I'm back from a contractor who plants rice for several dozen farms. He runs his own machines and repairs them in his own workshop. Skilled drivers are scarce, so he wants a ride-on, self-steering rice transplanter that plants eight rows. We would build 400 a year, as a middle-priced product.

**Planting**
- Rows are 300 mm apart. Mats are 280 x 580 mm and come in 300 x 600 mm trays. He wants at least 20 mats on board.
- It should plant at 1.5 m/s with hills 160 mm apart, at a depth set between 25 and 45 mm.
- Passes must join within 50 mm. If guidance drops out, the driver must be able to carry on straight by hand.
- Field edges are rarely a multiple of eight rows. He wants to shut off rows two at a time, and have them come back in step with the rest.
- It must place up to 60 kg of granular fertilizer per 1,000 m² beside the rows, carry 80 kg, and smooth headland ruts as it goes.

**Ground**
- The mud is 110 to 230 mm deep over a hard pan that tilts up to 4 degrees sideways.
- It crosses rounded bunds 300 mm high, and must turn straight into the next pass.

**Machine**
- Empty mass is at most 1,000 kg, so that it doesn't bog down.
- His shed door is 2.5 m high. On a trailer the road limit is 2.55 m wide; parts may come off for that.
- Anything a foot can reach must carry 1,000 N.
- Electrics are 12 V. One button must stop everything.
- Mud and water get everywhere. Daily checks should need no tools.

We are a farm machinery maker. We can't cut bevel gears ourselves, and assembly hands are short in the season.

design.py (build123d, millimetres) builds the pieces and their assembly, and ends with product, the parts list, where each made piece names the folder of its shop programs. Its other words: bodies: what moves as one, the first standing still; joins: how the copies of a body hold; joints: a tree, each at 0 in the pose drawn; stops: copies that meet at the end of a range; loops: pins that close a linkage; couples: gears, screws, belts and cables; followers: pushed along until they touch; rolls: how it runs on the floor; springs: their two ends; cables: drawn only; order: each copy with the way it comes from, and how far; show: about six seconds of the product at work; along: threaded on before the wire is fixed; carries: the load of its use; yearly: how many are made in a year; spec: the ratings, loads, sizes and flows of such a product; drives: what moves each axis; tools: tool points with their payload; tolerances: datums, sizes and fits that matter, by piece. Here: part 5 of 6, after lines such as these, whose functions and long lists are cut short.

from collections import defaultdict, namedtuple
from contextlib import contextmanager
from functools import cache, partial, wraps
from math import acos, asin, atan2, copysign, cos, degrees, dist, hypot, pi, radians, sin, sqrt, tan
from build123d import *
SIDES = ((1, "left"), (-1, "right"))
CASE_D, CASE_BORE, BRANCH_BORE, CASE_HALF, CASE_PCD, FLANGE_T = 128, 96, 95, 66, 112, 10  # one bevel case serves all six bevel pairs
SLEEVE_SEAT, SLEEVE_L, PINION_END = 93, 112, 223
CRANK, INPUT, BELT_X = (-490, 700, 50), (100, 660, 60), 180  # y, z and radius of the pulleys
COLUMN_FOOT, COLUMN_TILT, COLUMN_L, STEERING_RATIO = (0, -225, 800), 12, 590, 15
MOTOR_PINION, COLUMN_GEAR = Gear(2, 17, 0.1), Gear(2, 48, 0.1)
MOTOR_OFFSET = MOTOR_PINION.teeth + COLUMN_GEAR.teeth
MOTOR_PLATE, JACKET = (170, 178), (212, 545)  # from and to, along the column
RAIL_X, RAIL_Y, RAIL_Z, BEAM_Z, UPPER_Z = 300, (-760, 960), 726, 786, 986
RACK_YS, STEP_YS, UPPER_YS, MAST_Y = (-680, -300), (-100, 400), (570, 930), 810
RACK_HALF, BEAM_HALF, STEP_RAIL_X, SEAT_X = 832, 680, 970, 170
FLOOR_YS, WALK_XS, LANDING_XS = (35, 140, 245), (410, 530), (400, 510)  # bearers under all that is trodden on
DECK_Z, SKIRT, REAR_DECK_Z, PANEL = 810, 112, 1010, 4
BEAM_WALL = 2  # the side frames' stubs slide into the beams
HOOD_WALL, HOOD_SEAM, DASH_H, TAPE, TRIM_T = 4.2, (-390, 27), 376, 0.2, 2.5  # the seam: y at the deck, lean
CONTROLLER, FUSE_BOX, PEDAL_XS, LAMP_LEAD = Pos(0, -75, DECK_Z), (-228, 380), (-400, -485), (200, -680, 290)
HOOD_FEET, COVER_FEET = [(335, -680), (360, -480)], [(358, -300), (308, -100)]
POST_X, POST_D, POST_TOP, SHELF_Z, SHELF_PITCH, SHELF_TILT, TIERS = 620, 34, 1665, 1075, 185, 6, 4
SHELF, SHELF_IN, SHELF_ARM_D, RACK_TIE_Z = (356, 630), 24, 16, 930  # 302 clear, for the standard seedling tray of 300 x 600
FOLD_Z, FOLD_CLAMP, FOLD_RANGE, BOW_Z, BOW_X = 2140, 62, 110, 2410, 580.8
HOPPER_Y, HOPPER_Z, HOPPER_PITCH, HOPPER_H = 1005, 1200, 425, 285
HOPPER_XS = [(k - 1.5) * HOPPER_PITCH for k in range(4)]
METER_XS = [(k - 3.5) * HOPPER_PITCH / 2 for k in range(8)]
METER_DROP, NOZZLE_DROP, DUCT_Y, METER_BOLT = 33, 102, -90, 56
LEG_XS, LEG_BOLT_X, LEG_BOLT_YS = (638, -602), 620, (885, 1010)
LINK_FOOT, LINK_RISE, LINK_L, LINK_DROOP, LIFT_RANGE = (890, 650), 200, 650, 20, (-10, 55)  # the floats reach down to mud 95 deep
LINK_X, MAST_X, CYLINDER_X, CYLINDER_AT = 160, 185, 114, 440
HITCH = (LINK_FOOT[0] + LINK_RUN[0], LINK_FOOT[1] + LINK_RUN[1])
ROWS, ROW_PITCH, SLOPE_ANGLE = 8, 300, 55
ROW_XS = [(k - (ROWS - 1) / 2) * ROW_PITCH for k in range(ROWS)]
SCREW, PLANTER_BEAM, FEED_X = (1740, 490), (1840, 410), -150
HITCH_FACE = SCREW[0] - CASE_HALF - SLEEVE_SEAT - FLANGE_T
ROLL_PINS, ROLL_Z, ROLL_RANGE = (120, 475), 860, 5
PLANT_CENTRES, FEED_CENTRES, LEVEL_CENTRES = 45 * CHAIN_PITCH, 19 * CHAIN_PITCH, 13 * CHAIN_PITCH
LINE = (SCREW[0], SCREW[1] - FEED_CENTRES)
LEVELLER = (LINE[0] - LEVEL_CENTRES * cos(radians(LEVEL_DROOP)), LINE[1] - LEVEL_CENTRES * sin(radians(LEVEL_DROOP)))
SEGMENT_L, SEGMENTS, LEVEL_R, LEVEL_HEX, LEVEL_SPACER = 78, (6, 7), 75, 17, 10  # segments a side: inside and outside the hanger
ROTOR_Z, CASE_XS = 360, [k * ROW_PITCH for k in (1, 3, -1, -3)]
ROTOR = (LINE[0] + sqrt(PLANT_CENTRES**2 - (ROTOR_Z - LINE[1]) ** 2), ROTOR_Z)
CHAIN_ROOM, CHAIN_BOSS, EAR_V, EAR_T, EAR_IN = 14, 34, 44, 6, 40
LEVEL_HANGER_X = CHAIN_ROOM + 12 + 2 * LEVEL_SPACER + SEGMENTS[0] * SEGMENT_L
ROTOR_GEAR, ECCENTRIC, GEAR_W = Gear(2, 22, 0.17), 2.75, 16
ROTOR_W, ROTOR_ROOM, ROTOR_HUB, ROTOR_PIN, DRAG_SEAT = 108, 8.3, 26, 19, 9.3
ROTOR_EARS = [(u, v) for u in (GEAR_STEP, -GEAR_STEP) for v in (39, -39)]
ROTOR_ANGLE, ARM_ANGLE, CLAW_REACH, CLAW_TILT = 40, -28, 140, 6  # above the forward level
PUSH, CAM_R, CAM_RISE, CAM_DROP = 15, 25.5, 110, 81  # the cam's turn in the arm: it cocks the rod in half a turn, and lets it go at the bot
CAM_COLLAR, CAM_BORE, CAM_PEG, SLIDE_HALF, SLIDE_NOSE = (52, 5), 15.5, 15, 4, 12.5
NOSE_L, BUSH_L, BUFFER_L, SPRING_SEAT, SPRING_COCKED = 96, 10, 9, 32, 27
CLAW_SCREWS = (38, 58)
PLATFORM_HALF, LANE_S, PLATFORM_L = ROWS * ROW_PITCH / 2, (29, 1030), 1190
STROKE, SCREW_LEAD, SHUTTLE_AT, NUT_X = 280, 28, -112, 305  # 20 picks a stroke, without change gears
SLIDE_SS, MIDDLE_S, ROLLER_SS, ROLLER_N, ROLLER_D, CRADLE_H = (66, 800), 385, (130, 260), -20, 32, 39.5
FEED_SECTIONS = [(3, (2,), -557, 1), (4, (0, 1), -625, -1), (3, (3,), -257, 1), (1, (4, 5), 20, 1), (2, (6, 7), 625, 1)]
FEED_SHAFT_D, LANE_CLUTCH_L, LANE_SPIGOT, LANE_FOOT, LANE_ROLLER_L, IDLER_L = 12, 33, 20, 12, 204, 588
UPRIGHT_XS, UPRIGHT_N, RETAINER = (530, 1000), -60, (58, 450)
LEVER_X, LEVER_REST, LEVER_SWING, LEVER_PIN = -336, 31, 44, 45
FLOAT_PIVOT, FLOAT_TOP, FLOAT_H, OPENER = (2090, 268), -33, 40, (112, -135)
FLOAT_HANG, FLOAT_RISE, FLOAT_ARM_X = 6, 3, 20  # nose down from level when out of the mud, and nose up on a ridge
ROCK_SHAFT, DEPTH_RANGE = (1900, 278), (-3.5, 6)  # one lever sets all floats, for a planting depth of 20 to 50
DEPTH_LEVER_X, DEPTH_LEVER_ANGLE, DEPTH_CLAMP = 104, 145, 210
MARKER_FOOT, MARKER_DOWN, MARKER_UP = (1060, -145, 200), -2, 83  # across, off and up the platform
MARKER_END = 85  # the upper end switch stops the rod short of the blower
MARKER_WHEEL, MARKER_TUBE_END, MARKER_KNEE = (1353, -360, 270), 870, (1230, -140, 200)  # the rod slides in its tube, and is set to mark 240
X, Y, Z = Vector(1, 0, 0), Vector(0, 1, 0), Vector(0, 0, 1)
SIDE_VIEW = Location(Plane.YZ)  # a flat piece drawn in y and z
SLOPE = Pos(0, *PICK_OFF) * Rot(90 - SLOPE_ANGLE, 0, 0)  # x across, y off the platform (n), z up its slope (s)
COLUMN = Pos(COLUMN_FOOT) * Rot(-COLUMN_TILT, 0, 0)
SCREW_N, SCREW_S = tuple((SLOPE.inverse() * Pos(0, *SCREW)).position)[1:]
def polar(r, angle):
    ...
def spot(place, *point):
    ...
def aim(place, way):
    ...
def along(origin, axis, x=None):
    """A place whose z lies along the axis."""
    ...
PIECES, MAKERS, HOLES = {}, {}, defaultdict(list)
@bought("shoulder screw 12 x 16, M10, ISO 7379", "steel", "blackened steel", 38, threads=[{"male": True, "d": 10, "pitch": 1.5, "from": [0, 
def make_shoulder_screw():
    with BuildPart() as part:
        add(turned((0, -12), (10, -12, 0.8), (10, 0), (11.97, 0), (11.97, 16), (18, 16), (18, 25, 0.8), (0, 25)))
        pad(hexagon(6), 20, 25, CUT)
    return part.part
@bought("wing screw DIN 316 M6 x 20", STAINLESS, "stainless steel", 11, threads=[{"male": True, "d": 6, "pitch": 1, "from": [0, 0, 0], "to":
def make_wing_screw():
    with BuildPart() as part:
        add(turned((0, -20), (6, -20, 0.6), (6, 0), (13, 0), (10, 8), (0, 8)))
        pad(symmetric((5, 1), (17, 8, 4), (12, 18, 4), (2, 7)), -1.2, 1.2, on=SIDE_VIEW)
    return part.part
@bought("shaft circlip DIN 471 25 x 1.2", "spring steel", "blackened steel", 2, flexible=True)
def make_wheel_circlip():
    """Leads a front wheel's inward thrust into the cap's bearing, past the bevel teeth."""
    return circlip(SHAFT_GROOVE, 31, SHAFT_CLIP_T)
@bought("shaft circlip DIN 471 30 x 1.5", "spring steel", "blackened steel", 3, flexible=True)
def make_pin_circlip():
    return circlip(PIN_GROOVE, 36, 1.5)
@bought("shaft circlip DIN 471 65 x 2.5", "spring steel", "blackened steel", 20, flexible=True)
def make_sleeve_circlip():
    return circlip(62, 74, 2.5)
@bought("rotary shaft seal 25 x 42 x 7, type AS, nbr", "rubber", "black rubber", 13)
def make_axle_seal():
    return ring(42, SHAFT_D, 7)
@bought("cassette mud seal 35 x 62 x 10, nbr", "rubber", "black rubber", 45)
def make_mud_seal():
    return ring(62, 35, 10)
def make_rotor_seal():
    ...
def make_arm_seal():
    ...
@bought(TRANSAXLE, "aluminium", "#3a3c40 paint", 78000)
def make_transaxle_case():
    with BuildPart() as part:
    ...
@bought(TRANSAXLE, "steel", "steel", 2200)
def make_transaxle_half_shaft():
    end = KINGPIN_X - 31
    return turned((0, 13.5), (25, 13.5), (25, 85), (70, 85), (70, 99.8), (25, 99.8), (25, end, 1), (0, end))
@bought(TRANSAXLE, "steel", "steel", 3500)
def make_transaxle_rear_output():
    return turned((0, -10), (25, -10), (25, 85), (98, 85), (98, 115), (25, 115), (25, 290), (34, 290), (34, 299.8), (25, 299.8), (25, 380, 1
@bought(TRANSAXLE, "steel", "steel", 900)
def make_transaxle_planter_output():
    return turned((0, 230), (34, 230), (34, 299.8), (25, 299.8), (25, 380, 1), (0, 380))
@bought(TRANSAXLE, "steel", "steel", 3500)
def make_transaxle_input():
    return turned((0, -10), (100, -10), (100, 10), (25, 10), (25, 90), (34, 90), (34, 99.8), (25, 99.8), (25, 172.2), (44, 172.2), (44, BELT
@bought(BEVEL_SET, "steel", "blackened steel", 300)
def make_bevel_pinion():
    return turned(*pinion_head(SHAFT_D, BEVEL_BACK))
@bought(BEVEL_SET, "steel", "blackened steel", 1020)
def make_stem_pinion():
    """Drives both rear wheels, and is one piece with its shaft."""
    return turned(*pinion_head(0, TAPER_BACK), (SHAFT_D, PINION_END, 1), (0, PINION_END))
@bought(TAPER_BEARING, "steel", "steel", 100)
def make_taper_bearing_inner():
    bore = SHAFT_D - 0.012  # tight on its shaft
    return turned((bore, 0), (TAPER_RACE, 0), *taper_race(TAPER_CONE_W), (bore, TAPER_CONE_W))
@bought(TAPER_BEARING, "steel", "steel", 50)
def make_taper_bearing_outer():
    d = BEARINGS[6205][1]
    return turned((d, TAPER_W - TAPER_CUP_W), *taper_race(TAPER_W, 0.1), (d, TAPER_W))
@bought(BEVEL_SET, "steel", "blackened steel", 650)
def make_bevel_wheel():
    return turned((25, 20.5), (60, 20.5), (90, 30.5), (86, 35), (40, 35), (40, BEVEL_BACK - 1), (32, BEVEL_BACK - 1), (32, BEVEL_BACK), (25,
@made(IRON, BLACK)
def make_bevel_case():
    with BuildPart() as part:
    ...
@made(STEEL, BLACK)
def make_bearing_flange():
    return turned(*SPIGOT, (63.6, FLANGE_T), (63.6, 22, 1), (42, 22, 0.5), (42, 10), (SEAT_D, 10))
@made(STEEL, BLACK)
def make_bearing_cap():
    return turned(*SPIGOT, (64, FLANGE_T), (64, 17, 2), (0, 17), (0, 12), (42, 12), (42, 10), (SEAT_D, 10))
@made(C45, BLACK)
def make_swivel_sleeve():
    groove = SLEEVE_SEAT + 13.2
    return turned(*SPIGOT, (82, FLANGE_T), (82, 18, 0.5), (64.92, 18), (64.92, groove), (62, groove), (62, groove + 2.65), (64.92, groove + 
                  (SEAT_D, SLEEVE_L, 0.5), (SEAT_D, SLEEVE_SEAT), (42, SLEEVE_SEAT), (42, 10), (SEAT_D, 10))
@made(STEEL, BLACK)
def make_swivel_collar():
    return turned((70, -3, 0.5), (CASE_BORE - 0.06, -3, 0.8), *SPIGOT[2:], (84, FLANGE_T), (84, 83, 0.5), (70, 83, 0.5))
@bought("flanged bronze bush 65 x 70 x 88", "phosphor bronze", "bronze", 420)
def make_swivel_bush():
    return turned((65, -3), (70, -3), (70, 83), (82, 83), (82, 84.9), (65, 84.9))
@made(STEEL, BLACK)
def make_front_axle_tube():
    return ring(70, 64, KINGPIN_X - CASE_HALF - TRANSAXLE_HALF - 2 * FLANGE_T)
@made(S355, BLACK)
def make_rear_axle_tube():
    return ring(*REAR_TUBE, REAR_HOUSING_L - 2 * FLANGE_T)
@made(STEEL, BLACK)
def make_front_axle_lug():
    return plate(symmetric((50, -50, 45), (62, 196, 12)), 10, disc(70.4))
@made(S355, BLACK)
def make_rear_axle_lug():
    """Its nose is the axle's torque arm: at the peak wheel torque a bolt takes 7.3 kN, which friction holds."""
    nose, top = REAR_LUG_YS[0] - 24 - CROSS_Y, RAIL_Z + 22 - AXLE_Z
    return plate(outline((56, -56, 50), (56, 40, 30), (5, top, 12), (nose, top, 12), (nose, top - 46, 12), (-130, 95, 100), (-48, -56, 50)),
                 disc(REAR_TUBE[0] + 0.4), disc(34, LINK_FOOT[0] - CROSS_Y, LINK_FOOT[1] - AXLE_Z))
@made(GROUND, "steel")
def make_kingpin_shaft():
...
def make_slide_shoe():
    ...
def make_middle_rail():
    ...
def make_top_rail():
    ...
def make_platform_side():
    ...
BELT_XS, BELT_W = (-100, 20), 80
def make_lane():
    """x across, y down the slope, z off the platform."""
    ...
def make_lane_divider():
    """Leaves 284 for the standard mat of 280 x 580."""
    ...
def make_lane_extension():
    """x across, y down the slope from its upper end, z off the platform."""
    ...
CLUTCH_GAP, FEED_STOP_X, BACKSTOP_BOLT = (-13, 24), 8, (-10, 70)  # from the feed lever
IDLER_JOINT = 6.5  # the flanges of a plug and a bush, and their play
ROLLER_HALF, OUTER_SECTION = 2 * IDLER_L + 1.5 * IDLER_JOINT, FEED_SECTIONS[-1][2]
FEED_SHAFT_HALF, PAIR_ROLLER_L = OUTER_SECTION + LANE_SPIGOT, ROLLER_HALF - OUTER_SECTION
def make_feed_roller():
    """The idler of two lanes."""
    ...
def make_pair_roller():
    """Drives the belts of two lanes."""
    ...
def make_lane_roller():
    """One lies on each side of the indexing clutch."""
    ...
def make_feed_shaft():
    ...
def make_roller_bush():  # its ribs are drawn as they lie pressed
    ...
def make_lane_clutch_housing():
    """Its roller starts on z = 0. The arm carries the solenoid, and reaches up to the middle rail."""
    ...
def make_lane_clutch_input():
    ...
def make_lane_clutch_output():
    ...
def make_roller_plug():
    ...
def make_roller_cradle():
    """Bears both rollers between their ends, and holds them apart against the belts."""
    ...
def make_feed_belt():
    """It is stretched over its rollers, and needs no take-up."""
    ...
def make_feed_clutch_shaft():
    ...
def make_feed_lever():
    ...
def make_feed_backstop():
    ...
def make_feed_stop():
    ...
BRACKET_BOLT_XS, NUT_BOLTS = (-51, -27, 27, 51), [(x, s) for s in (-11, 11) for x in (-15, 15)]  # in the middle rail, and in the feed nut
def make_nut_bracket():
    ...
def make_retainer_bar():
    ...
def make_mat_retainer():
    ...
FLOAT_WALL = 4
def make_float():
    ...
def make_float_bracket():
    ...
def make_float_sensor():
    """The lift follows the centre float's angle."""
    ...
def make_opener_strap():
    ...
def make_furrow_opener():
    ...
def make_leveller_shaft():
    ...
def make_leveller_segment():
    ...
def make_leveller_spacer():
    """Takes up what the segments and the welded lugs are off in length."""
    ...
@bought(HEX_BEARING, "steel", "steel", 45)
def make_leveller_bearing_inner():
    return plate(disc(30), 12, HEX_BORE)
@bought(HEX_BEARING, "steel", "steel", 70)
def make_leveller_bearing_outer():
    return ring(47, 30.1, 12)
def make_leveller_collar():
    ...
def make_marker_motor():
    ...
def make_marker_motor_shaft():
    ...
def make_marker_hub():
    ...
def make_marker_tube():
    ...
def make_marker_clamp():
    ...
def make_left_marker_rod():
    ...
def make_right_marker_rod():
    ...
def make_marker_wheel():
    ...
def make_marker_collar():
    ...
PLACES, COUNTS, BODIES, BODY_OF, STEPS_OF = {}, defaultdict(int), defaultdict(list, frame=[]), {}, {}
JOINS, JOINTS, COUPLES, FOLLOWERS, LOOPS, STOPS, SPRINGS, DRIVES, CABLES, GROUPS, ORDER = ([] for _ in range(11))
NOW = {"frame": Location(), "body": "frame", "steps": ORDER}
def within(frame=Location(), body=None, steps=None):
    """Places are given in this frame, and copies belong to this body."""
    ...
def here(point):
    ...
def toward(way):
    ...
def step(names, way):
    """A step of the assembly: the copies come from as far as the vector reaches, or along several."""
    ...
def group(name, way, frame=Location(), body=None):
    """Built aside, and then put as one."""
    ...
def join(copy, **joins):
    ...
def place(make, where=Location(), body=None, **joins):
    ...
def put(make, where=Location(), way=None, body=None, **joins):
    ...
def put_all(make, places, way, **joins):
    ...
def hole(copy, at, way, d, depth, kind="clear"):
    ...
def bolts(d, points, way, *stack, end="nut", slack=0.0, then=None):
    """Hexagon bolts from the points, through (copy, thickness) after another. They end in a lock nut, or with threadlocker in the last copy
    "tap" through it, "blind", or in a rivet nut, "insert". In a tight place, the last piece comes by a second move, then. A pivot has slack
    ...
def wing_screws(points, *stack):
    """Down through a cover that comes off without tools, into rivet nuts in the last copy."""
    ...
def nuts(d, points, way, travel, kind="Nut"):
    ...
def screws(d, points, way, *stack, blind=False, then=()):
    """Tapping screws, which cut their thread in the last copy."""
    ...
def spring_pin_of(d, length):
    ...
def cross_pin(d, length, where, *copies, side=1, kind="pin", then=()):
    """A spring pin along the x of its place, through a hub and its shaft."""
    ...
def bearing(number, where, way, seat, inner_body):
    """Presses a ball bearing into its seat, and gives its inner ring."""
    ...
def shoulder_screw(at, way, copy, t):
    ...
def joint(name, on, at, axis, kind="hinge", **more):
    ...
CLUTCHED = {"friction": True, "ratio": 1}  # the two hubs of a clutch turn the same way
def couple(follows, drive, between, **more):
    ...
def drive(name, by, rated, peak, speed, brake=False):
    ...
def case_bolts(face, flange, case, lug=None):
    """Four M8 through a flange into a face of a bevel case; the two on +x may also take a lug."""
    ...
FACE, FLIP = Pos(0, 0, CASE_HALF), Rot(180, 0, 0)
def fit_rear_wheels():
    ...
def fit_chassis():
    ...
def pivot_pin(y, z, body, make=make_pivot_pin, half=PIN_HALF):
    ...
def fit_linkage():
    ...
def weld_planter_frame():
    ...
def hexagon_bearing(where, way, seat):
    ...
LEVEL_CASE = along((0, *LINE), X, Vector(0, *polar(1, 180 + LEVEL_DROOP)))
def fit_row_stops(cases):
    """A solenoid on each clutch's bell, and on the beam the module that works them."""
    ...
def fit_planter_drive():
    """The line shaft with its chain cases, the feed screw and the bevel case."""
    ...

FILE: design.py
def fit_arm(name, s, centre, spindle, cam, turn):
    pusher, frame, out = name.replace("arm", "push rod"), along(centre, -X, Vector(0, *polar(1, 180 - ARM_ANGLE))), pushed_out(turn)
    with group("planting arm", X * s * 50, frame, name):
        arm = put(make_planting_arm if s < 0 else make_mirrored_planting_arm)
        with within(Location() if s < 0 else FLIP):
            slide = put(make_cocking_slide, Pos(out, 0, 0), -Z * 25, pusher)
            hole(slide, X * (SLIDE_NOSE + out), -X, 5, 5, "tap")
            put(make_arm_seal, Pos(0, 0, ARM_MOUTH), -Z * 10, press=arm)
        with within(along((0, 0, 0), X, -Z)):
            spring = put(make_rising_rod_spring if out else make_rod_spring, Pos(0, 0, SPRING_SEAT), Z * 70)
            plunger = put(make_push_rod, Pos(0, 0, out), Z * 95, pusher)  # with threadlocker
            put(make_rod_buffer, Pos(0, 0, NOSE_L - BUSH_L - BUFFER_L), Z * 60)
            put(make_rod_bush, Pos(0, 0, NOSE_L), Z * 60, press=arm)
            put(make_push_fork, Pos(0, 0, ROD_END - 8 + out), Z * 15, pusher, press=plunger)
        with within(CLAW_SEAT):
            claw = put(make_claw, way=Z * 30)
            bolts(4, [(u, 0, 2) for u in CLAW_SCREWS], -Z, (claw, 2), (arm, 7.2), end="blind")
        joint(pusher, name, X * (NOSE_L - 20), X, "slide", range=[-out - 0.2, PUSH + 0.1 - out])
        SPRINGS.append({"copy": spring, "from": [name, here(X * SPRING_SEAT)], "to": [pusher, here(X * (ROD_COLLAR[0] + out))]})
    cross_pin(5, 24, frame * Pos(0, 0, -s * ARM_PIN) * Rot(0, 0, 90 + ROTOR_ANGLE - ARM_ANGLE), arm, spindle)
    FOLLOWERS.append({"joint": pusher, "between": [slide, cam], "toward": 1})


def fit_rotor(row, k, x, s, holder):
    name, axle = f"rotor pair {k}", f"Rotor shaft-{k}"
    frame = along((x + s * ROTOR_W, *ROTOR), X * s, Vector(0, *polar(1, 180 - ROTOR_ANGLE)))
    arms, idlers = ([f"{word} {row}{letter}" for letter in "ab"] for word in ("arm", "idler"))
    with within(frame, name):
        with group("rotor case", Z * 60):
            case = put(make_rotor_case, FLIP)
            join(bearing(6805, Pos(0, 0, -ROTOR_ROOM - 7), Z * 25, case, "planter"), press=holder)
            put(make_rotor_seal, Pos(0, 0, -21), -Z * 10, press=case)
            put_all(make_idler_pin, [Pos(u, 0, -16) for u in IDLER_US], Z * 25, press=case)
            spindles, planets = [], []
            for u, arm in zip(PLANET_US, arms):
                with group("planet shaft", Z * 30, Pos(u, 0, 0)):  # its bearing is pressed on while both ends are free
                    spindles.append(put(make_planet_shaft, body=arm))
                    planets.append(put(make_planet_gear, Pos(0, 0, -GEAR_W / 2), -Z * 30, arm, press=spindles[-1]))
                    put(make_drag_washer, Pos(0, 0, -GEAR_W / 2) * FLIP, -Z * 25, press=case)
                    join(spindles[-1], press=bearing(6902, Pos(0, 0, -DRAG_SEAT - 7), -Z * 25, case, arm))
        sun = put(make_sun_gear, Pos(0, 0, -GEAR_W / 2), Z * 45, "planter", press=holder)
        for u, arm, idler, planet in zip(IDLER_US, arms, idlers, planets):
            between = put(make_idler_gear, Pos(u, 0, -GEAR_W / 2), Z * 30, idler)
            joint(idler, name, (u, 0, 0), Z * s)
            joint(arm, name, (2 * u, 0, 0), Z * s)
            FOLLOWERS.extend([{"joint": idler, "between": [between, sun], "pushed": True}, {"joint": arm, "between": [planet, between], "pushed": True}])
        with group("rotor cover", Z * 75):
            cover, cams = put(make_rotor_cover), []
            for u, arm, spindle in zip(PLANET_US, arms, spindles):
                join(bearing(6902, Pos(u, 0, ROTOR_ROOM), -Z * 25, cover, arm), press=spindle)
                with within(Pos(u, 0, ROTOR_HUB) * Rot(0, 0, 180 * (u < 0))):
                    hole(cover, X * CAM_PEG, -Z, 3, 5, "peg")
                    put(spring_pin_of(3, 10), Pos(CAM_PEG, 0, 0), Z * 12, press=cover)  # times the cam
                    cams.append(put(make_push_cam if s < 0 else make_mirrored_push_cam, Rot(0, 0, s * (ROTOR_ANGLE - ARM_ANGLE + 180 - CAM_DROP)), Z * 20, press=cover))
                    hole(cams[-1], X * CAM_PEG, Z, 3, 5, "peg")
        bolts(5, [(*p, EAR_T) for p in ROTOR_EARS], -Z, (cover, EAR_T), (case, EAR_T))
        cross_pin(6, 28, Pos(0, 0, ROTOR_PIN) * Rot(0, 0, 90), cover, axle)
    for u, arm, spindle, cam in zip(PLANET_US, arms, spindles, cams):
        fit_arm(arm, s, spot(frame, u, 0, ARM_W), spindle, cam, 180 * (u < 0))


def build_driving_roller(belts):
    """The feed shaft in the indexing clutch, and on it the roller sections, each with its clutch and its belts. Gives the clutches' housings, a tube of each pair, and the end plugs."""
    at, housings, tubes, plugs = Pos(0, 0, LEVER_X), [], {}, {}
    hub = place(make_feed_clutch_shaft, at)
    step([hub, place(make_feed_lever, at * Rot(0, 0, 180 + LEVER_REST), "mat feed"), place(make_feed_backstop, at, "shuttle")], None)
    spindle = put(make_feed_shaft, Pos(0, 0, -FEED_SHAFT_HALF), Z * (FEED_SHAFT_HALF + LEVER_X + 50))
    cross_pin(4, 24, at * Pos(0, 0, CLUTCH_GAP[1] + 6), hub, spindle)
    for n, (pair, lanes, start, s) in enumerate(FEED_SECTIONS, 1):
        name, where, side = f"feed section {n}", along(Z * start, Z * s, X * s), copysign(1, start - LEVER_X)
        make, length = (make_pair_roller, PAIR_ROLLER_L) if len(lanes) > 1 else (make_lane_roller, LANE_ROLLER_L)
        with group("roller section", Z * side * (FEED_SHAFT_HALF - side * start + 250), where, name):
            housing, driving, driven = place(make_lane_clutch_housing, body="shuttle"), place(make_lane_clutch_input, body="belt driver"), place(make_lane_clutch_output)
            step([housing, driving, driven], None)
            tubes[pair] = tube = put(make, way=Z * 30)
            for k, _ in SIDES:
                for copy in (tube, driven):
                    hole(copy, (k * ROLLER_D / 2, 0, LANE_SPIGOT / 2), -X * k, 4, 10, "pin")
                put(spring_pin_of(4, 8), along((k * (ROLLER_D / 2 - 4.5), 0, LANE_SPIGOT / 2), X), X * k * 12, press=[tube, driven])
            if abs(start) == OUTER_SECTION:
                plugs[s] = put(make_roller_plug, along(Z * (length + 3), -Z), Z * 40, weld=tube)
            else:
                put(make_roller_bush, along(Z * length, -Z), Z * 20, press=tube)
            for lane in lanes:
                for belt in belts[lane]:
                    step([belt], "threaded")
        cross_pin(4, 24, where * Pos(0, 0, 6 - LANE_CLUTCH_L), driving, spindle)
        joint(name, "shuttle", Z * start, -Z)
        couple(name, "belt driver", [driven, driving], ratio=1)  # while its clutch has no current
        housings.append(housing)
    return housings, tubes, plugs


def build_idler(drivers, belts):
    """A tube for each pair of lanes. Each turns on a shoulder screw in the plug of the one before it. Gives the end plugs."""
    plugs, bush = {}, None
    for n, x in enumerate(sorted(CASE_XS)):
        name, driver = f"belt idler {n + 1}" if n else "belt idler", drivers[CASE_XS.index(x) + 1]
        with within(Pos(0, 0, n * (IDLER_L + IDLER_JOINT) - ROLLER_HALF), name):
            if n:
                bush = put(make_roller_bush, way=Z * 20)
                shoulder_screw(Z * (3 - IDLER_JOINT), Z, plugs[1], 24)
            with group("idler section", Z * 30):
                tube = put(make_feed_roller, press=[bush] * bool(n))
                for s, z in ((1, IDLER_L), (-1, 0))[:1 if n else 2]:
                    plugs[s] = put(make_roller_plug, along(Z * (z + 3 * s), -Z * s), Z * s * 40, weld=tube)
            joint(name, "shuttle", Z * IDLER_L / 2, -Z)
        couple(name, BODY_OF[driver], [tube, driver], belt=belts[2 * n + 1][1])
    return plugs

def fit_platform(uprights, tabs):
    with within(SLOPE):
        with group("pick-off rail", Y * 120):
            splice = put(make_rail_splice, along((0, UPRIGHT_N + 15, 0), -Y))
            rails = [put(make, SIDE_VIEW, Y * 60) for make in (make_left_pick_off_rail, make_right_pick_off_rail)]
            for x in (-92, -14, 14, 92):
                bolts(6, [(x, UPRIGHT_N + 10, RAIL_BOLT_S)], Y, (splice, 5), (rails[x < 0], 4))
        for x in tabs:
            bolts(6, [(x, UPRIGHT_N + 10, RAIL_BOLT_S)], Y, (None, 5), (rails[x < 0], 4))
        with group("platform", [Z * 18, Y * 70], Pos(SHUTTLE_AT, 0, 0), "shuttle"):
            side = put(make_platform_side, along((-PLATFORM_HALF - 4, 0, 0), X))
            slides = put_all(make_slide_rail, [along((-PLATFORM_HALF, 0, s), X) for s in SLIDE_SS], X * 30, weld=side)
            middle = put(make_middle_rail, along((-PLATFORM_HALF, -18, MIDDLE_S), X), X * 30, weld=side)
            top = put(make_top_rail, along((-PLATFORM_HALF, -13, LANE_S[1]), X), X * 30, weld=side)
            sides = [put(make_platform_side, along((PLATFORM_HALF, 0, 0), X), X * 30, weld=[*slides, middle, top]), side]
            stop = put(make_feed_stop, along((LEVER_X + FEED_STOP_X, ROLLER_N, ROLLER_SS[1]), X), -Z * 30, weld=middle)
            bracket = put(make_nut_bracket, Pos(NUT_X, 0, 0) * SIDE_VIEW, -Y * 40)
            bolts(6, [(NUT_X + k, -37, MIDDLE_S) for k in BRACKET_BOLT_XS], Y, (bracket, 4), (middle, 3), end="insert")
            shoes = {(x, s): put(make_slide_shoe, along((x - SHUTTLE_AT - 15, 0, s), X), X * (PLATFORM_HALF - x), "planter") for x in sorted(uprights) for s in SLIDE_SS}
            belts = [[place(make_feed_belt, along((x + k, ROLLER_N, ROLLER_SS[0]), X, Z)) for k in BELT_XS] for x in ROW_XS]
            with group("feed rollers", [-X * 8, Y * 80]):
                with within(along((0, ROLLER_N, ROLLER_SS[1]), X), "belt driver"):
                    housings, drivers, upper_plugs = build_driving_roller(belts)
                with group("idler", X * 2 * PLATFORM_HALF, along((0, ROLLER_N, ROLLER_SS[0]), X)):
                    lower_plugs = build_idler(drivers, belts)
            joint("belt driver", "shuttle", (0, ROLLER_N, ROLLER_SS[1]), -X)
            with within(along((LEVER_X, ROLLER_N, ROLLER_SS[1]), X)):
                bolts(6, [(*BACKSTOP_BOLT, FEED_STOP_X - 3)], Z, ("Feed backstop-1", 3), (stop, 4))
                joint("mat feed", "shuttle", (0, 0, 0), -Z, range=[0, LEVER_SWING])
            for s, plugs in zip(ROLLER_SS, (lower_plugs, upper_plugs)):
                for k, _ in SIDES:
                    shoulder_screw(Vector(k * (ROLLER_HALF + 3), ROLLER_N, s), X * k, plugs[k], 24)
            for (_, _, start, s), housing in zip(FEED_SECTIONS, housings):
                screws(4.8, [(start + s * LANE_FOOT, ROLLER_N, MIDDLE_S - 18)], Z, (housing, 3), (middle, 3), then=[Y * 60])
            lanes = put_all(make_lane, [along((x, 0, 0), Y) for x in ROW_XS], Y * 80)
            tips = put_all(make_lane_extension, [along((x, -3, PLATFORM_L), Y) for x in ROW_XS], Y * 80)
            for x, lane, tip in zip(ROW_XS, lanes, tips):
                for s, under in ((SLIDE_SS[0], slides[0]), (LANE_S[1] - 15, top)):
                    screws(4.8, [(x, 0, s)], -Y, (lane, 3), (under, 3))
                screws(4.8, [(x + k, 0, LANE_S[1] + 15) for k in (-100, 100)], -Y, (tip, 3), (top, 3))
            for k in (1, 4, 6, 3):
                cradle = put(make_roller_cradle, along((ROW_XS[k] - 6, 0, 0), X), -Y * 42)
                for s in (ROLLER_SS[0] + 35, ROLLER_SS[1] - 35):
                    hole(cradle, (ROW_XS[k], -3, s), -Y, 3.8, CRADLE_H)
                    screws(4.8, [(ROW_XS[k], 0, s)], -Y, (lanes[k], 3), (None, 18), blind=True)
            for x, right, left in zip(ROW_XS, lanes, lanes[1:]):
                put(make_lane_divider, Pos(x + ROW_PITCH / 2, 0, LANE_S[0]), Y * 60, glue=[right, left])  # solvent cement
            with group("mat retainers", Y * 80, Pos(0, *RETAINER)):
                bar = put(make_retainer_bar, along((-PLATFORM_HALF, 0, 0), X))
                put_all(make_mat_retainer, [Pos(x, 0, 0) for x in ROW_XS], -Y * 30, weld=bar)
            for (s, _), side in zip(SIDES, sides):
                outside = s * (PLATFORM_HALF + 4)
                bolts(6, [(outside, *RETAINER)], -X * s, (side, 4), (bar, 14), end="blind")
                lamp = put(make_reflector, along((outside, 21, 720), X * s), X * s * 30)
                bolts(5, [(outside + 3 * s, 21, 720 + k) for k in (-65, 65)], -X * s, (lamp, 3), (side, 4))
        for (x, s), shoe in shoes.items():
            screws(4.8, [(x, UPRIGHT_N - 15, s + k) for k in (-30, 30)[:1 + (s > MIDDLE_S)]], Y, (uprights[x], 30), (shoe, 21), blind=True, then=[X * copysign(80, x), -Z * 300] * (s < MIDDLE_S))
        with within(Pos(NUT_X + SHUTTLE_AT, 0, 0), "shuttle"):
            bolts(6, [(x, SCREW_N + 38, SCREW_S + s) for x, s in NUT_BOLTS], -Y, (bracket, 4), ("Feed nut-1", 14), end="blind", then=Z * 65)
        ends = [-STROKE / 2 - SHUTTLE_AT, STROKE / 2 - SHUTTLE_AT]
        joint("shuttle", "planter", (0, -31, SLIDE_SS[0]), X, "slide", range=ends)
    STOPS.extend({"joint": "shuttle", "at": at, "between": ["Feed nut-1", "Feed screw-1"]} for at in ends)
    STOPS.extend({"joint": "mat feed", "at": at, "between": ["Feed lever-1", stop]} for at in (0, LEVER_SWING))
    FOLLOWERS.append({"joint": "mat feed", "between": ["Feed lever-1", "Feed finger-1", "Feed finger-2"], "toward": -1})
    couple("belt driver", "mat feed", ["Feed clutch shaft-1", "Feed lever-1"], **CLUTCHED)


def fit_leveller(lugs):
    end, first = LEVEL_HANGER_X + 12 + SEGMENTS[1] * SEGMENT_L, CHAIN_ROOM + 12
    axle = LEVEL_CASE * Pos(LEVEL_CENTRES, 0, 0)
    with within(LEVEL_CASE):
        bolts(6, [(0, -EAR_V, EAR_T + 6)], -Z, (lugs[EAR_T], 6), ("Leveller case half-1", EAR_T), ("Leveller case half-2", EAR_T))
    spindle = put(make_leveller_shaft, axle * Pos(0, 0, -end - 16), X * 1200, "leveller")
    for s, _ in SIDES:
        outward = axle if s > 0 else axle * FLIP

        def thread(make, z, turn=0, **joins):
            put(make, outward * Pos(0, 0, z) * Rot(0, 0, turn), X * s * (end + 60 - z), "leveller", **joins)

        thread(make_leveller_spacer, first)
        for k in range(SEGMENTS[0]):
            thread(make_leveller_segment, first + LEVEL_SPACER + (k + 0.5) * SEGMENT_L, 60 * k)
        thread(make_leveller_spacer, LEVEL_HANGER_X - LEVEL_SPACER)
        hanger = place(make_leveller_hanger, along((s * (LEVEL_HANGER_X + 6) - 6, *PLANTER_BEAM), X))
        hexagon_bearing(outward * Pos(0, 0, LEVEL_HANGER_X), X * s * 600, hanger)
        step([hanger], X * s * 600)
        NOW["steps"][-1]["turn"] = {"at": here((0, *LEVELLER)), "axis": toward(X), "angle": 60}  # it passes the outer chain case upright
        bolts(8, [(s * (LEVEL_HANGER_X + 12), *round_about(LINE, *bolt)) for bolt in LEVEL_BOLTS], -X * s, (None, 20))
        for k in range(SEGMENTS[1]):
            thread(make_leveller_segment, LEVEL_HANGER_X + 12 + (k + 0.5) * SEGMENT_L, 60 * k)
        thread(make_leveller_collar, end, clamp=spindle)


def fit_depth_lever(lugs):
    quadrant, lever_at = lugs[DEPTH_LEVER_X], along((DEPTH_LEVER_X, *ROCK_SHAFT), X) * Rot(0, 0, DEPTH_LEVER_ANGLE)
    bearers = [DEPTH_LEVER_X, *[s * (LEVEL_HANGER_X - 4) - 4 for s, _ in SIDES]]
    with group("rock shaft", aim(lever_at, -X) * 400, body="depth"):
        spindle = put(make_rock_shaft, along((min(CASE_XS) + FLOAT_ARM_X - 10, *ROCK_SHAFT), X))
        lever, on = put(make_depth_lever, lever_at * Pos(0, 0, -12), X * 900, weld=spindle), {}
        for x in sorted([x + FLOAT_ARM_X for x in (0, *CASE_XS)] + [x + 8 for x in bearers], key=lambda x: abs(x - DEPTH_LEVER_X)):
            where, way = along((x, *PLANTER_BEAM), X), X * (copysign(960, x - DEPTH_LEVER_X) - x)
            on[x] = put(make_float_hanger, where, way, "planter") if x - 8 in bearers else put(make_float_arm, where, way, weld=spindle)
    for x in bearers:
        bolts(8, [(x + 16, *at) for at in ROCK_BOLTS], -X, (on[x + 8], 8), (lugs[x], 8))
    with within(lever_at * Pos(DEPTH_CLAMP, 0, 0), "depth"):
        hole(lever, (0, 0, 0), -Z, 10, 12, "tap")
        clamp = put(make_depth_clamp, Pos(0, 0, 8), Z * 200)
    joint("depth", "planter", (DEPTH_LEVER_X + 12, *ROCK_SHAFT), X, range=list(DEPTH_RANGE), holds_by=[clamp, quadrant])
    STOPS.extend({"joint": "depth", "at": at, "between": [clamp, quadrant]} for at in DEPTH_RANGE)
    return {x: on[x + FLOAT_ARM_X] for x in (0, *CASE_XS)}


def fit_floats(lugs):
    for k, (x, arm) in enumerate(fit_depth_lever(lugs).items(), 1):
        name = f"float {k}"
        with within(Pos(x, *FLOAT_PIVOT) * Rot(FLOAT_HANG, 0, 0), "depth"):
            with group("float", -Z * 120, Pos(0, 0, FLOAT_TOP), name):
                hull = put(make_float)
                bracket = put(make_float_bracket, along((0, 0, 0), -Y), Z * 30)
                bolts(6, [(-4, y, 3) for y in (-22, 12)], -Z, (bracket, 3), (hull, FLOAT_WALL), end="insert")
                if x:
                    with group("furrow openers", Z * 90, Pos(0, OPENER[1], 0)):
                        strap = put(make_opener_strap)
                        put_all(make_furrow_opener, [Pos(s * OPENER[0], 0, 0) * Rot(0, 0, 90) for s, _ in SIDES], Z * 100, weld=strap)
                else:
                    strap = put(make_float_sensor, Pos(0, OPENER[1] - 50, 0), Z * 30)
                bolts(6, [(s * 70, OPENER[1] - 50, 3) for s, _ in SIDES], -Z, (strap, 3), (hull, FLOAT_WALL), end="insert")
            bolts(10, [(FLOAT_ARM_X + 8, 0, 0)], -X, (arm, 8), (None, 0.3), (bracket, 3), slack=0.3)
            joint(name, "depth", (FLOAT_ARM_X - 2, 0, 0), X, range=[-FLOAT_HANG - FLOAT_RISE, 0], holds_by="load")
        STOPS.append({"joint": name, "at": 0, "between": [hull, arm]})


def fit_planter():
    with group("planter", Y * 300, body="planter"):
        lugs, uprights, tabs = weld_planter_frame()
        with group("planter drive", Vector(0, *polar(-700, 32))):
            cases, holders, flanges, case, spindle, collar = fit_planter_drive()
        for (s, _), flange in zip(SIDES, flanges):
            case_bolts(along((0, *SCREW), X * s) * FACE, flange, case, lugs[s * (CASE_HALF + FLANGE_T + 4) - 4])
        for x, (frame, right, left) in cases.items():
            ears = chain_ears(FEED_CENTRES if x == FEED_X else PLANT_CENTRES)
            held, halves = ears[2:] if x == FEED_X else ears[:2], ((right, EAR_T), (left, EAR_T))
            with within(frame):
                bolts(6, [(*p, -2 * EAR_T) for p in held], Z, (lugs[x - 2 * EAR_T], 6), *halves)
                bolts(6, [(*p, -EAR_T) for p in ears if p not in held], Z, *halves)
        with within(SLOPE * Pos(0, SCREW_N, SCREW_S)):
            to_roller = degrees(atan2(ROLLER_SS[1] - SCREW_S, ROLLER_N - SCREW_N))
            for s, _ in SIDES:
                where = along((LEVER_X + s * (STROKE / 2 + 3) - 6, 0, 0), X) * Rot(0, 0, to_roller + 4)
                cross_pin(5, 45, where * Pos(0, 0, 6) * Rot(0, 0, 90), put(make_feed_finger, where, -X * 400, "feed screw"), "Feed screw-1")
            for s, _ in SIDES:
                x = s * (UPRIGHT_XS[0] + 21)
                with group("screw bracket", X * s * 30, along((x - 6, 0, 0), X)):
                    bracket = put(make_screw_bracket)
                    join(bearing(6005, Location(), Z * 20, bracket, "feed screw"), press="Feed screw-1")
                bolts(8, [(s * (UPRIGHT_XS[0] - 15), UPRIGHT_N - SCREW_N, k) for k in (-4, 34)], X * s, (uprights[s * UPRIGHT_XS[0]], 30), (bracket, 12), end="tap")
        with within(body="hitch"):
            with group("hitch", -Y * 100):
                back = put(make_hitch_plate, along((0, HITCH_FACE, SCREW[1]), -Y))
                put_all(make_hitch_cheek, [along((s * (MAST_X + 5) - 5, *HITCH), X) for s, _ in SIDES], -Y * 40, weld=back)
            bolts(8, [(x, HITCH_FACE + FLANGE_T, SCREW[1] + z) for x, z in (polar(CASE_PCD / 2, 45 + 90 * k) for k in range(4))], -Y, (collar, FLANGE_T), (back, 8), end="tap")
        base, eye = (Vector(x, HITCH_FACE, ROLL_Z) for x in ROLL_PINS)
        actuator = [place(make_roll_actuator, along(base, Y), "roll actuator"), place(make_roll_actuator_rod, along(eye, Y), "roll actuator rod")]
        step(actuator, Z * 100)
        shoulder_screw(base, Y, back, 8)
        shoulder_screw(eye + Y * 16, -Y, "Roll lug-1", 8)
        fit_leveller(lugs)
        fit_floats(lugs)
        fit_row_stops(cases)
        fit_platform(uprights, tabs)
        for k, x in enumerate(CASE_XS, 1):
            for s, _ in SIDES:
                fit_rotor(ROW_XS.index(x + s * ROW_PITCH / 2) + 1, k, x, s, holders[x, s])
        for s, side in SIDES:
            fit_marker(s, side)
    pivot_pin(*HITCH, "hitch")
    pivot_pin(HITCH[0], HITCH[1] + LINK_RISE, "hitch")
    cross_pin(8, 40, along((0, SCREW[0] - CASE_HALF - SLEEVE_SEAT - 40, SCREW[1]), Y), "Rear yoke-1", spindle)
    joint("hitch", "lift", (0, HITCH[0], HITCH[1] + LINK_RISE), X)
    joint("planter", "hitch", (0, HITCH_FACE + 40, SCREW[1]), Y, range=[-ROLL_RANGE, ROLL_RANGE])
    joint("roll actuator", "hitch", base + Y * 8, Y)
    joint("roll actuator rod", "roll actuator", (base + eye) / 2 + Y * 8, X, "slide", range=[-50, 50])
    LOOPS.extend([{"between": ["lower links", "hitch"], "at": [0, *HITCH], "axis": [1, 0, 0]}, {"between": ["roll actuator rod", "planter"], "at": here(eye + Y * 8), "axis": [0, 1, 0]}])
    drive("planter", actuator, 500, 550, 4, True)


def fit_marker(s, side):
    name, angle = f"{side} marker", MARKER_UP if s > 0 else MARKER_DOWN
    with within(SLOPE * along((s * MARKER_FOOT[0], UPRIGHT_N - 19, MARKER_FOOT[2]), -Y)):
        swing = Rot(0, 0, angle if s > 0 else 180 - angle)
        across, middle = swing * Rot(0, 0, 90), Pos(0, 0, UPRIGHT_N - 19 - MARKER_FOOT[1])
        motor = [place(make_marker_motor, Rot(0, 0, 180)), place(make_marker_motor_shaft, across, name)]
        step(motor, Z * 60)
        bolts(6, [(k, k, -4) for k in (-27, 27)], Z, (f"Marker plate-{1 + (s < 0)}", 4), (motor[0], 14), end="blind")
        with group("marker", Z * 50, body=name):
            hub = put(make_marker_hub, middle * across)
            with within(middle * swing * (FLIP if s < 0 else Location())):
                hole(hub, X * 20, -X, 16.25, 10, "peg")
                tube = put(make_marker_tube, along(X * 11, X), X * 20, weld=hub)
                clamp = put(make_marker_clamp, along(X * MARKER_TUBE_END, X), X * 30, clamp=tube)
                stick = put(make_left_marker_rod if s > 0 else make_right_marker_rod, way=X * 200, clamp=clamp)
                with within(along((*MARKER_WHEEL[:2], -s * MARKER_WHEEL[2]), X)):
                    put(make_marker_collar, Pos(0, 0, -29.3), Z * 80, clamp=stick)
                    put(make_marker_wheel, way=Z * 70, body=name + " wheel")
                    put(make_marker_collar, Pos(0, 0, 20.3), Z * 30, clamp=stick)
                    joint(name + " wheel", name, (0, 0, 0), Z)
        cross_pin(5, 40, middle * across, hub, motor[1], side=s)
        joint(name, "planter", Z * 40, Z * s, range=[MARKER_DOWN - angle, MARKER_END - angle])
    drive(name, motor, 30, 60, 42, True)


# ---------------------------------------------------------------- Body, assembled

def fit_steps(s):
    out = X * s
    with group("side frame", out * 200):
        with within(Pos(s * STEP_RAIL_X, 0, BEAM_Z)):
            rail = put(make_step_rail)
            hole(rail, (0, HANDRAIL.points[-1][1], UPPER_Z - BEAM_Z + 16), -Z, 25, 10)
            put(make_handrail, way=Z * 40, weld=rail)
            with group("boarding step", -Z * 40, Pos(0, 270, 0) * Rot(0, 0, 90 - 90 * s)):
                hoop = put(make_boarding_step, weld=rail)
                put(make_tread, Pos(100, 0, BOARDING_STEP.points[2][2] + 11), Z * 30, weld=hoop)
                for y in (-90, 90):
                    hole(rail, (0, y, -16), Z, 22.3, 9)
        beams = [(f"{name} beam-{k + 1}", y, z) for name, ys, z in (("Step", STEP_YS, BEAM_Z), ("Upper", UPPER_YS, UPPER_Z)) for k, y in enumerate(ys)]
        stubs = put_all(make_step_stub, [along((s * (BEAM_HALF - 120), y, z), out, Y * s) for _, y, z in beams], -out * 30, weld=rail)
        put(make_step_riser, Pos(s * (STEP_RAIL_X - STEP_RAIL.d / 2 - RISER_HALF), 0, BEAM_Z) * SIDE_VIEW, -Y * 60, weld=[rail, stubs[2]])
        for end, way in ((0, Y), (-1, -Y)):
            put(make_rail_plug, Pos(s * STEP_RAIL_X, 0, BEAM_Z) * along(STEP_RAIL.points[end], way), -way * 20, press=rail)
    for stub, (beam, y, z) in zip(stubs, beams):
        for inset in (25, 100):
            cross_pin(8, 40, Pos(s * (BEAM_HALF - inset), y, z) * Rot(0, 0, -90), beam, stub)
    for k, (make, (y, length), z) in enumerate(((make_lower_step, LOWER_STEP, BEAM_Z + 17.5), (make_upper_step, UPPER_STEP, UPPER_Z + 17.5))):
        tread = put(make, Pos(s * (BEAM_HALF + 6), y + length * (s < 0), z) * Rot(0, 0, 90 - 90 * s), Z * 120)
        for stub, (_, y, _) in zip(stubs[2 * k:2 * k + 2], beams[2 * k:]):
            screws(6.3, [(s * (BEAM_HALF + x), y, z + STEP_T) for x in (97, 180)], -Z, (tread, STEP_T), (stub, 2))

def fit_cockpit(deck):
    with within(COLUMN):
        with group("steering motor", Z * 90):
            shelf, t = put(make_motor_plate, Pos(0, 0, MOTOR_PLATE[0])), MOTOR_PLATE[1] - MOTOR_PLATE[0]
            with within(Pos(MOTOR_OFFSET, 0, MOTOR_PLATE[0])):
                motor = [place(make_steering_motor), place(make_steering_motor_shaft, body="steering motor")]
                step(motor, -Z * 50)
                bolts(5, [(0, k, t) for k in (-22, 22)], -Z, (shelf, t), (motor[0], 13), end="blind")
                pinion = put(make_motor_pinion, Pos(0, 0, 29), Z * 40, "steering motor")
                cross_pin(4, 24, Pos(0, 0, 16), pinion, motor[1])
        bolts(8, [(0, k, MOTOR_PLATE[1]) for k in (-34, 34)], -Z, (shelf, t), ("Steering gearbox-1", 10), end="tap")
        with within(body="steering wheel"):
            gear = put(make_column_gear, Pos(0, 0, 199), Z * 80)
            cross_pin(5, 30, Pos(0, 0, 186), gear, "Steering input-1", side=-1)
            column = put(make_steering_column, Pos(0, 0, 210), Z * 50)
            cross_pin(5, 22, Pos(0, 0, 226), column, "Steering input-1")
        put_all(make_jacket_post, [Pos(*p, MOTOR_PLATE[1]) for p in JACKET_POSTS], Z * 40)
        with group("column jacket", Z * 400, Pos(0, 0, JACKET[0])):
            flange = put(make_jacket_flange)
            jacket = put(make_column_jacket, way=Z * 20, weld=flange)
            put(make_column_bush, Pos(0, 0, JACKET[1] - JACKET[0]), Z * 30, press=jacket)
        bolts(8, [(*p, JACKET[0] + 6) for p in JACKET_POSTS], -Z, (flange, 6), (None, JACKET[0] - MOTOR_PLATE[1]), (shelf, t), end="tap")
        joint("steering wheel", "frame", Z * 150, Z)
        joint("steering motor", "frame", (MOTOR_OFFSET, 0, 160), Z)
    couple("steering wheel", "steering", ["Steering input-1", "Pitman arm-1"], ratio=-STEERING_RATIO, unit=True)
    couple("steering motor", "steering wheel", [pinion, gear], ratio=-COLUMN_GEAR.teeth / MOTOR_PINION.teeth)
    drive("steering", motor, 190, 380, 24)
    with group("controller", Z * 60, CONTROLLER):
        case = put(make_controller_case)
        board = put(make_controller_board, Pos(0, 0, BOARD_Z), Z * 50)
        screws(2.9, [(*p, BOARD_Z + BOARD[2]) for p in BOARD_HOLES], -Z, (board, BOARD[2]), (case, 9), blind=True)
        lid = put(make_controller_lid, Pos(0, 0, 42), Z * 20)
        screws(2.9, [(*p, 45) for p in LID_SCREWS], -Z, (lid, 3), (case, 12), blind=True)
    bolts(5, [spot(CONTROLLER, s * 90, 20, 3) for s, _ in SIDES], -Z, (case, 3), (deck, PANEL), end="insert")
    with within(Pos(0, 0, DECK_Z)):
        cover = put(make_rear_cover, way=Z * 650 + Y * 70)
        with group("dash", aim(COLUMN, Z) * 260, Pos(0, 0, DASH_H)):
            put(make_dash_panel, glue=cover)
            for make, at in ((make_shift_lever, LEVER_AT), (make_planter_lever, PLANTER_LEVER_AT), (make_key_switch, KEY_AT), (make_stop_button, STOP_AT)):
                put(make, Pos(*at, 3), Z * 60)
                put(make_panel_nut, Pos(*at, -7), -Z * 50)
        with group("hood", Z * 600):
            hood = put(make_hood)
            put(make_visor, trim_place(VISOR_PULL), Vector(VISOR_PULL) * 150, glue=hood)
            for s, side in SIDES:
                cheek, lamp, vent, grille = (MAKERS[f"{side.capitalize()} {name}"] for name in ("cheek", "headlamp", "vent frame", "grille"))
                where = trim_place(CHEEK_PULL, s)
                put(lamp, where, aim(where, Z) * 100, glue=put(cheek, where, aim(where, Z) * 200, glue=hood))
                put(vent, trim_place(VENT_PULL, s), X * s * 100, glue=hood)
                put(grille, trim_place(VENT_PULL, s), -X * s * 100, glue=hood)
        for shell, feet, beams in ((hood, HOOD_FEET, ("Rack beam-1", None)), (cover, COVER_FEET, ("Rack beam-2", "Step beam-1"))):
            for (x, y), beam in zip(feet, beams):
                points = [(s * x, y, 3) for s, _ in SIDES]
                if shell == hood:  # it lifts off for the daily checks; its lamps' leads have plugs
                    wing_screws(points, (shell, 3), (deck, PANEL), *[(beam, BEAM_WALL)] * bool(beam))
                else:
                    screws(6.3, points, -Z, (shell, 3), (deck, PANEL), (beam, BEAM_WALL))
    cross_pin(5, 40, COLUMN * Pos(0, 0, COLUMN_L - 22), put(make_steering_wheel, COLUMN * Pos(0, 0, COLUMN_L), aim(COLUMN, Z) * 80, "steering wheel"), column)


def rod_on_foot(make, where, way, foot_at):
    """A rod welded across its foot plate."""
    with group("rod on its foot", way, where):
        foot = put(make_rod_foot, foot_at)
        return put(make, way=aim(foot_at, Z) * 30, weld=foot), foot


def fit_rack(s, deck):
    half, top = (RACK_YS[1] - RACK_YS[0]) / 2, POST_TOP + 20
    beams = dict(zip((-s * half, s * half), ("Rack beam-1", "Rack beam-2")))
    with within(Pos(0, sum(RACK_YS) / 2, 0) * Rot(0, 0, 90 - 90 * s)):
        base = put(make_rack_base, Pos(RACK_HALF, 0, BEAM_Z), X * 250)
        for y, beam in beams.items():
            bolts(8, [(x, y + copysign(23, y), BEAM_Z) for x in (690, 790)], Y * -copysign(1, y), (base, 3), (beam, 40))
        tiers = [Pos(POST_X, 0, SHELF_Z + k * SHELF_PITCH) * Rot(0, -SHELF_TILT, 0) for k in range(TIERS)]
        with group("rack", Z * 100):
            bar = put(make_rack_bar, along((POST_X, -s * (half + 25), top - 10), Y * s))
            posts = put_all(make_rack_post, [Pos(POST_X, y, DECK_Z) for y in beams], -Z * 30, weld=bar)
            arms = {}
            for k, tier in enumerate(tiers):
                with within(tier):
                    for y, post in zip(beams, posts):
                        hole(post, (19, y, 0), -X, SHELF_ARM_D + 0.3, 10)
                        arms[k, y] = put(make_shelf_arm, along((5, y, 0), X), X * 30, weld=post)
        for (y, beam), post in zip(beams.items(), posts):
            bolts(8, [(POST_X - x, y, DECK_Z + POST_D) for x in (195, 135)], -Z, (post, POST_D), (deck, PANEL), (beam, 40))
        tie = put(make_rack_tie, along((POST_X + POST_D / 2, 0, RACK_TIE_Z), X), X * 40)
        for y, post in zip(beams, posts):
            bolts(6, [(POST_X + POST_D / 2 + 3, y, RACK_TIE_Z)], -X, (tie, 3), (post, POST_D))
        for k, tier in enumerate(tiers):
            with within(tier * Pos(SHELF_IN, 0, SHELF_ARM_D / 2)):
                shelf = put(make_shelf, way=[Z * 28, X * 380])
                for y in beams:
                    screws(4.8, [(SHELF[0] - 45, y, 3)], -Z, (shelf, 3), (arms[k, y], 2))
                if k == TIERS - 1:
                    put(make_seedling_scoop, Pos(0, 0, 3), Z * 60, rests=shelf)
        where = Pos(RACK_HALF + 7, -60 * s, DECK_Z)
        stick, foot = rod_on_foot(make_sighting_rod, where, X * 40, along((-4, 0, 0), X))
        bolts(6, [spot(where, 0, k, 0) for k in (-32, 32)], -X, (foot, 4), (base, 3))
        put(make_plumb_pointer, where * Pos(450, 0, 50), X * 30, clamp=stick)
    with within(Pos(s * POST_X, RACK_YS[0], 0)):
        with group("arch post", Z * 60):
            post = put(make_arch_post, Pos(0, 0, top))
            cheek = put(make_fold_plate, along((-s * (POST_D / 2 + 3) - 3, 0, FOLD_Z), X), -X * s * 30, weld=post)
            put(make_post_plug, Pos(0, 0, top) * along(ARCH_POST.points[0], -Y), Y * 20, press=post)
        bolts(8, [(0, y, top + POST_D) for y in (140, 265)], -Z, (post, POST_D), (bar, 20))
    return posts, bar, post, cheek


def fit_arch(racks):
    with within(Pos(0, RACK_YS[0], FOLD_Z)):
        with group("bow", Z * 150, body="bow"):
            bow, z = put(make_bow), BOW_Z - FOLD_Z + BOW.d / 2
            table = put(make_antenna_plate, Pos(0, 0, z), Z * 30, weld=bow)
            for s, _ in SIDES:
                inside = Vector(s * (BOW_X - BOW.d / 2), 0, FOLD_CLAMP)
                hole(bow, inside, X * s, 8.4, BOW.d)
                join(bow, weld=nuts(8, [inside], -X * s, 20))
            antenna = put(make_antenna, Pos(0, -40, z + 4), Z * 30)
            bolts(6, [(x, y, z) for x in (-55, 55) for y in (-60, 35)], Z, (table, 4), (antenna, 14), end="blind")
        for (s, _), (_, _, post, cheek) in zip(SIDES, racks):
            face = POST_X - POST_D / 2
            bolts(10, [(s * (face + POST_D), 0, 0)], -X * s, (post, POST_D), (cheek, 6), (None, 0.2), (bow, BOW.d), slack=0.2)
            knob = put(make_fold_knob, along((s * face, 0, FOLD_CLAMP), X * s), X * s * 60, "bow")
        joint("bow", "frame", (0, 0, 0), X, range=[0, FOLD_RANGE], holds_by=[knob, cheek])
    STOPS.extend({"joint": "bow", "at": at, "between": [knob, cheek]} for at in (0, FOLD_RANGE))
    posts, bar = racks[1][:2]
    where = Pos(POST_D / 2 + TABLET_ARM.d / 2 - POST_X, RACK_YS[0], 1225)
    with group("tablet arm", [X * 5, Z * 250, X * 200], where):
        arm = put(make_tablet_arm)
        put(make_radio, Pos(0, 170, 0), -Y * 230, clamp=arm)
        put(make_arm_plug, along(TABLET_ARM.points[0], Y), -Y * 20, press=arm)
        put(make_tablet, Pos(TABLET_ARM.points[-1]) * Rot(-35, 0, 0), X * 40, clamp=arm)
    for y, post in zip(RACK_YS, posts):
        bolts(6, [(-POST_X - POST_D / 2, y, where.position.Z)], X, (post, POST_D), (arm, TABLET_ARM.d))
    where = Pos(-POST_X, RACK_YS[1] + 5, POST_TOP + 24)
    stalk, foot = rod_on_foot(make_mirror_stalk, where, Z * 40, Pos(0, 0, -4) * Rot(0, 0, 90))
    bolts(6, [spot(where, 0, k, 0) for k in (-32, 32)], -Z, (foot, 4), (bar, 20))
    put(make_mirror, where * Pos(MIRROR_STALK.points[-1]) * Pos(0, 0, -50), Z * 70, clamp=stalk)
    lamp = put(make_work_lamp, Pos(-555, RACK_YS[0], BEAM_Z - 20), -Z * 100)
    screws(6.3, [(k - 555, RACK_YS[0], BEAM_Z - 23) for k in (-52, 52)], Z, (lamp, 3), ("Rack beam-1", 2))


def fit_fertilizer(body):
    feet = [(k, Vector(s * LEG_BOLT_X, y, REAR_DECK_Z), f"{name}-{k + 1}") for k, (s, _) in enumerate(SIDES) for y, name in zip(LEG_BOLT_YS, ("Hopper bearer", "Hopper outrigger"))]
    for _, at, _ in feet:
        hole(body, at, -Z, 23, PANEL)
        put(make_leg_spacer, Pos(at - Z * PANEL), Z * 20)
    with within(Pos(0, HOPPER_Y, HOPPER_Z)):
        with group("fertilizer unit", Z * 300):
            tray = put(make_hopper_tray, SIDE_VIEW)
            legs = put_all(make_hopper_leg, [along((x, 0, 0), -Y) for x in LEG_XS], -Z * 50, weld=tray)
            hoppers = put_all(make_hopper, [Pos(x, 0, 0) for x in HOPPER_XS], Z * 50)
            meters = []
            for k, x in enumerate(METER_XS):
                with group("meter", -Z * 50):
                    meters.append(put(make_meter_housing, Pos(x, 0, -3)))
                    put(make_meter_roller, along((x, 0, -METER_DROP), X), Z * 70, "meters")
                    with within(Pos(x, -TROUGH_R - 24 * METER_LEAN, 24 - METER_DROP) * Rot(degrees(atan2(METER_LEAN, 1)), 0, 0)):
                        brush = put(make_meter_brush, Pos(-BRUSH_L / 2, 0, 0) * SIDE_VIEW, Z * 20)
                        screws(2.9, [(k, -3, -1) for k in (-20, 20)], Y, (meters[-1], 3), (brush, 8), blind=True)
                hole(meters[-1], (x - 39, 0, -METER_DROP), X, 11.8, 78)
                bolts(5, [(x + s * METER_BOLT, 0, 3) for s, _ in SIDES], -Z, (hoppers[k // 2], 3), (tray, 3), (meters[-1], 3), then=-Z * 50)
            with within(along((0, 0, -METER_DROP), X), "meters"):
                spindle = put(make_meter_shaft, Pos(0, 0, -860), Z * 1700)
            with within(Pos(-835, 0, -METER_DROP)):
                motor = [place(make_meter_motor), place(make_meter_motor_output, SIDE_VIEW, "meters", press=spindle)]
                step(motor, -X * 80)
                bolts(6, [(-40, k, METER_DROP) for k in (-30, 30)], -Z, (tray, 3), (motor[0], 11), end="blind")
                joint("meters", "frame", (0, 0, 0), X)
            duct = put(make_air_duct, along((-860, DUCT_Y, -NOZZLE_DROP), X), X * 1750)
            put(make_duct_plug, along((-860, DUCT_Y, -NOZZLE_DROP), X), -X * 30, press=duct)
            for x, meter in zip(METER_XS, meters):
                hole(duct, (x, DUCT_Y + 30, -NOZZLE_DROP), -Y, 25, 8)
                hole(meter, (x, THROAT + 3, -NOZZLE_DROP), -Y, 25, 2 * THROAT + 6)
                with group("air nozzle", Y * 150):
                    nozzle = put(make_air_nozzle, along((x, DUCT_Y + 20, -NOZZLE_DROP), Y), glue=duct)
                    hole(nozzle, (x, 0, 12.5 - NOZZLE_DROP), -Z, 18, 8)
                    put(make_air_jet, along((x, -THROAT, -NOZZLE_DROP), Y), -Y * 70, glue=nozzle)
            blower = put(make_blower, Pos(860, DUCT_Y, -NOZZLE_DROP), X * 80, clamp=duct)
            bolts(8, [(875, DUCT_Y + 135, 0)], -Z, (tray, 3), (blower, 8), end="tap")
            for s, _ in SIDES:
                put(make_hopper_lid, Pos(s * HOPPER_PITCH, 0, HOPPER_H), Z * 50, rests=hoppers[1 + s:3 + s])
            for k, hopper in enumerate(hoppers):
                for turn in (0, 180):
                    with within(Pos(HOPPER_XS[k], 0, HOPPER_H) * Rot(0, 0, turn) * Pos(HOPPER_PITCH / 4, 0, 0)):
                        clip = put(make_lid_clip, SIDE_VIEW, Y * 30)
                        bolts(5, [(0, 143.8 - 48 * HOPPER_LEAN, -48)], Vector(0, -1, HOPPER_LEAN).normalized(), (clip, 0.8), (hopper, 3), end="insert")
    for k, at, bearer in feet:
        bolts(8, [at - Z * (PANEL + 40)], Z, (bearer, 40), (None, PANEL), (legs[k], HOPPER_LEG.t))
    drive("meters", motor, 6, 15, 360)


def fit_body():
    where = Pos(0, RAIL_Y[0] - 20, RAIL_Z - 44)
    _, foot = rod_on_foot(make_centre_pole, where, -Z * 40, Pos(0, 0, 4) * FLIP)
    bolts(6, [spot(where, k, 0, 0) for k in (-32, 32)], Z, (foot, 4), ("Short beam-2", 40))
    for s, _ in SIDES:
        fit_steps(s)
    deck = put(make_deck, Pos(0, 0, DECK_Z), Z * 600)
    for k, y in enumerate(STEP_YS, 1):
        screws(6.3, [(s * 545, y, DECK_Z) for s, _ in SIDES], -Z, (deck, PANEL), (f"Step beam-{k}", BEAM_WALL))
    mat = put(make_floor_mat, Pos(0, 0, DECK_Z), Z * 60)
    for k in (1, 3):
        screws(4.8, [(s * 420, FLOOR_YS[k - 1], DECK_Z + 3) for s, _ in SIDES], -Z, (mat, 3), (deck, PANEL), (f"Floor bearer-{k}", 2))
    for x in PEDAL_XS:
        pedal = put(make_pedal, Pos(x, STEP_YS[0] - 78, DECK_Z), Z * 60)
        screws(6.3, [(x + k, STEP_YS[0], DECK_Z + 5) for k in (-22, 22)], -Z, (pedal, 5), (deck, PANEL), ("Step beam-1", BEAM_WALL))
    with within(Pos(0, 375, DECK_Z)):
        put(make_battery, way=-Y * 200)
        strap = put(make_battery_strap, along((0, 25, 0), -Y), Z * 250)
        screws(6.3, [(s * 127, 25, 2) for s, _ in SIDES], -Z, (strap, 2), (deck, PANEL), ("Step beam-2", BEAM_WALL))
    fuses = put(make_fuse_box, Pos(*FUSE_BOX, DECK_Z), Z * 250)
    bolts(5, [(FUSE_BOX[0], FUSE_BOX[1] + k, DECK_Z + 3) for k in (-101, 101)], -Z, (fuses, 3), (deck, PANEL), end="insert")
    body = put(make_rear_body, Pos(0, 0, REAR_DECK_Z), Z * 700)
    screws(6.3, [(s * 500, UPPER_YS[0], REAR_DECK_Z) for s, _ in SIDES], -Z, (body, PANEL), ("Upper beam-1", BEAM_WALL))
    seat = put(make_seat, Pos(0, 400, REAR_DECK_Z), Z * 200)
    for k, (s, _) in enumerate(SIDES, 1):
        bolts(8, [(s * SEAT_X, y, UPPER_Z - 20) for y in (320, 510)], Z, (f"Seat rail-{k}", 40), (body, PANEL), (seat, 18), end="blind")
    cover = put(make_battery_cover, Pos(0, 0, REAR_DECK_Z), [-Y * 270, Z * 800])
    wing_screws([(s * COVER_FOOT[0], COVER_FOOT[1], DECK_Z + MAT_T + PANEL) for s, _ in SIDES], (cover, PANEL), (mat, MAT_T), (deck, PANEL))
    fit_cockpit(deck)
    fit_arch([fit_rack(s, deck) for s, _ in SIDES])
    fit_fertilizer(body)


def fit_radiator():
    radiator = put(make_radiator, Pos(-RAIL_X, CRANK[0], RAIL_Z + 40), Z * 400)
    bolts(8, [(-RAIL_X, CRANK[0] + k, RAIL_Z + 48) for k in (-65, 65)], -Z, (radiator, 8), ("Frame rail-2", 80))


fit_chassis()
fit_radiator()
fit_linkage()
fit_body()
fit_planter()
fit_rear_wheels()
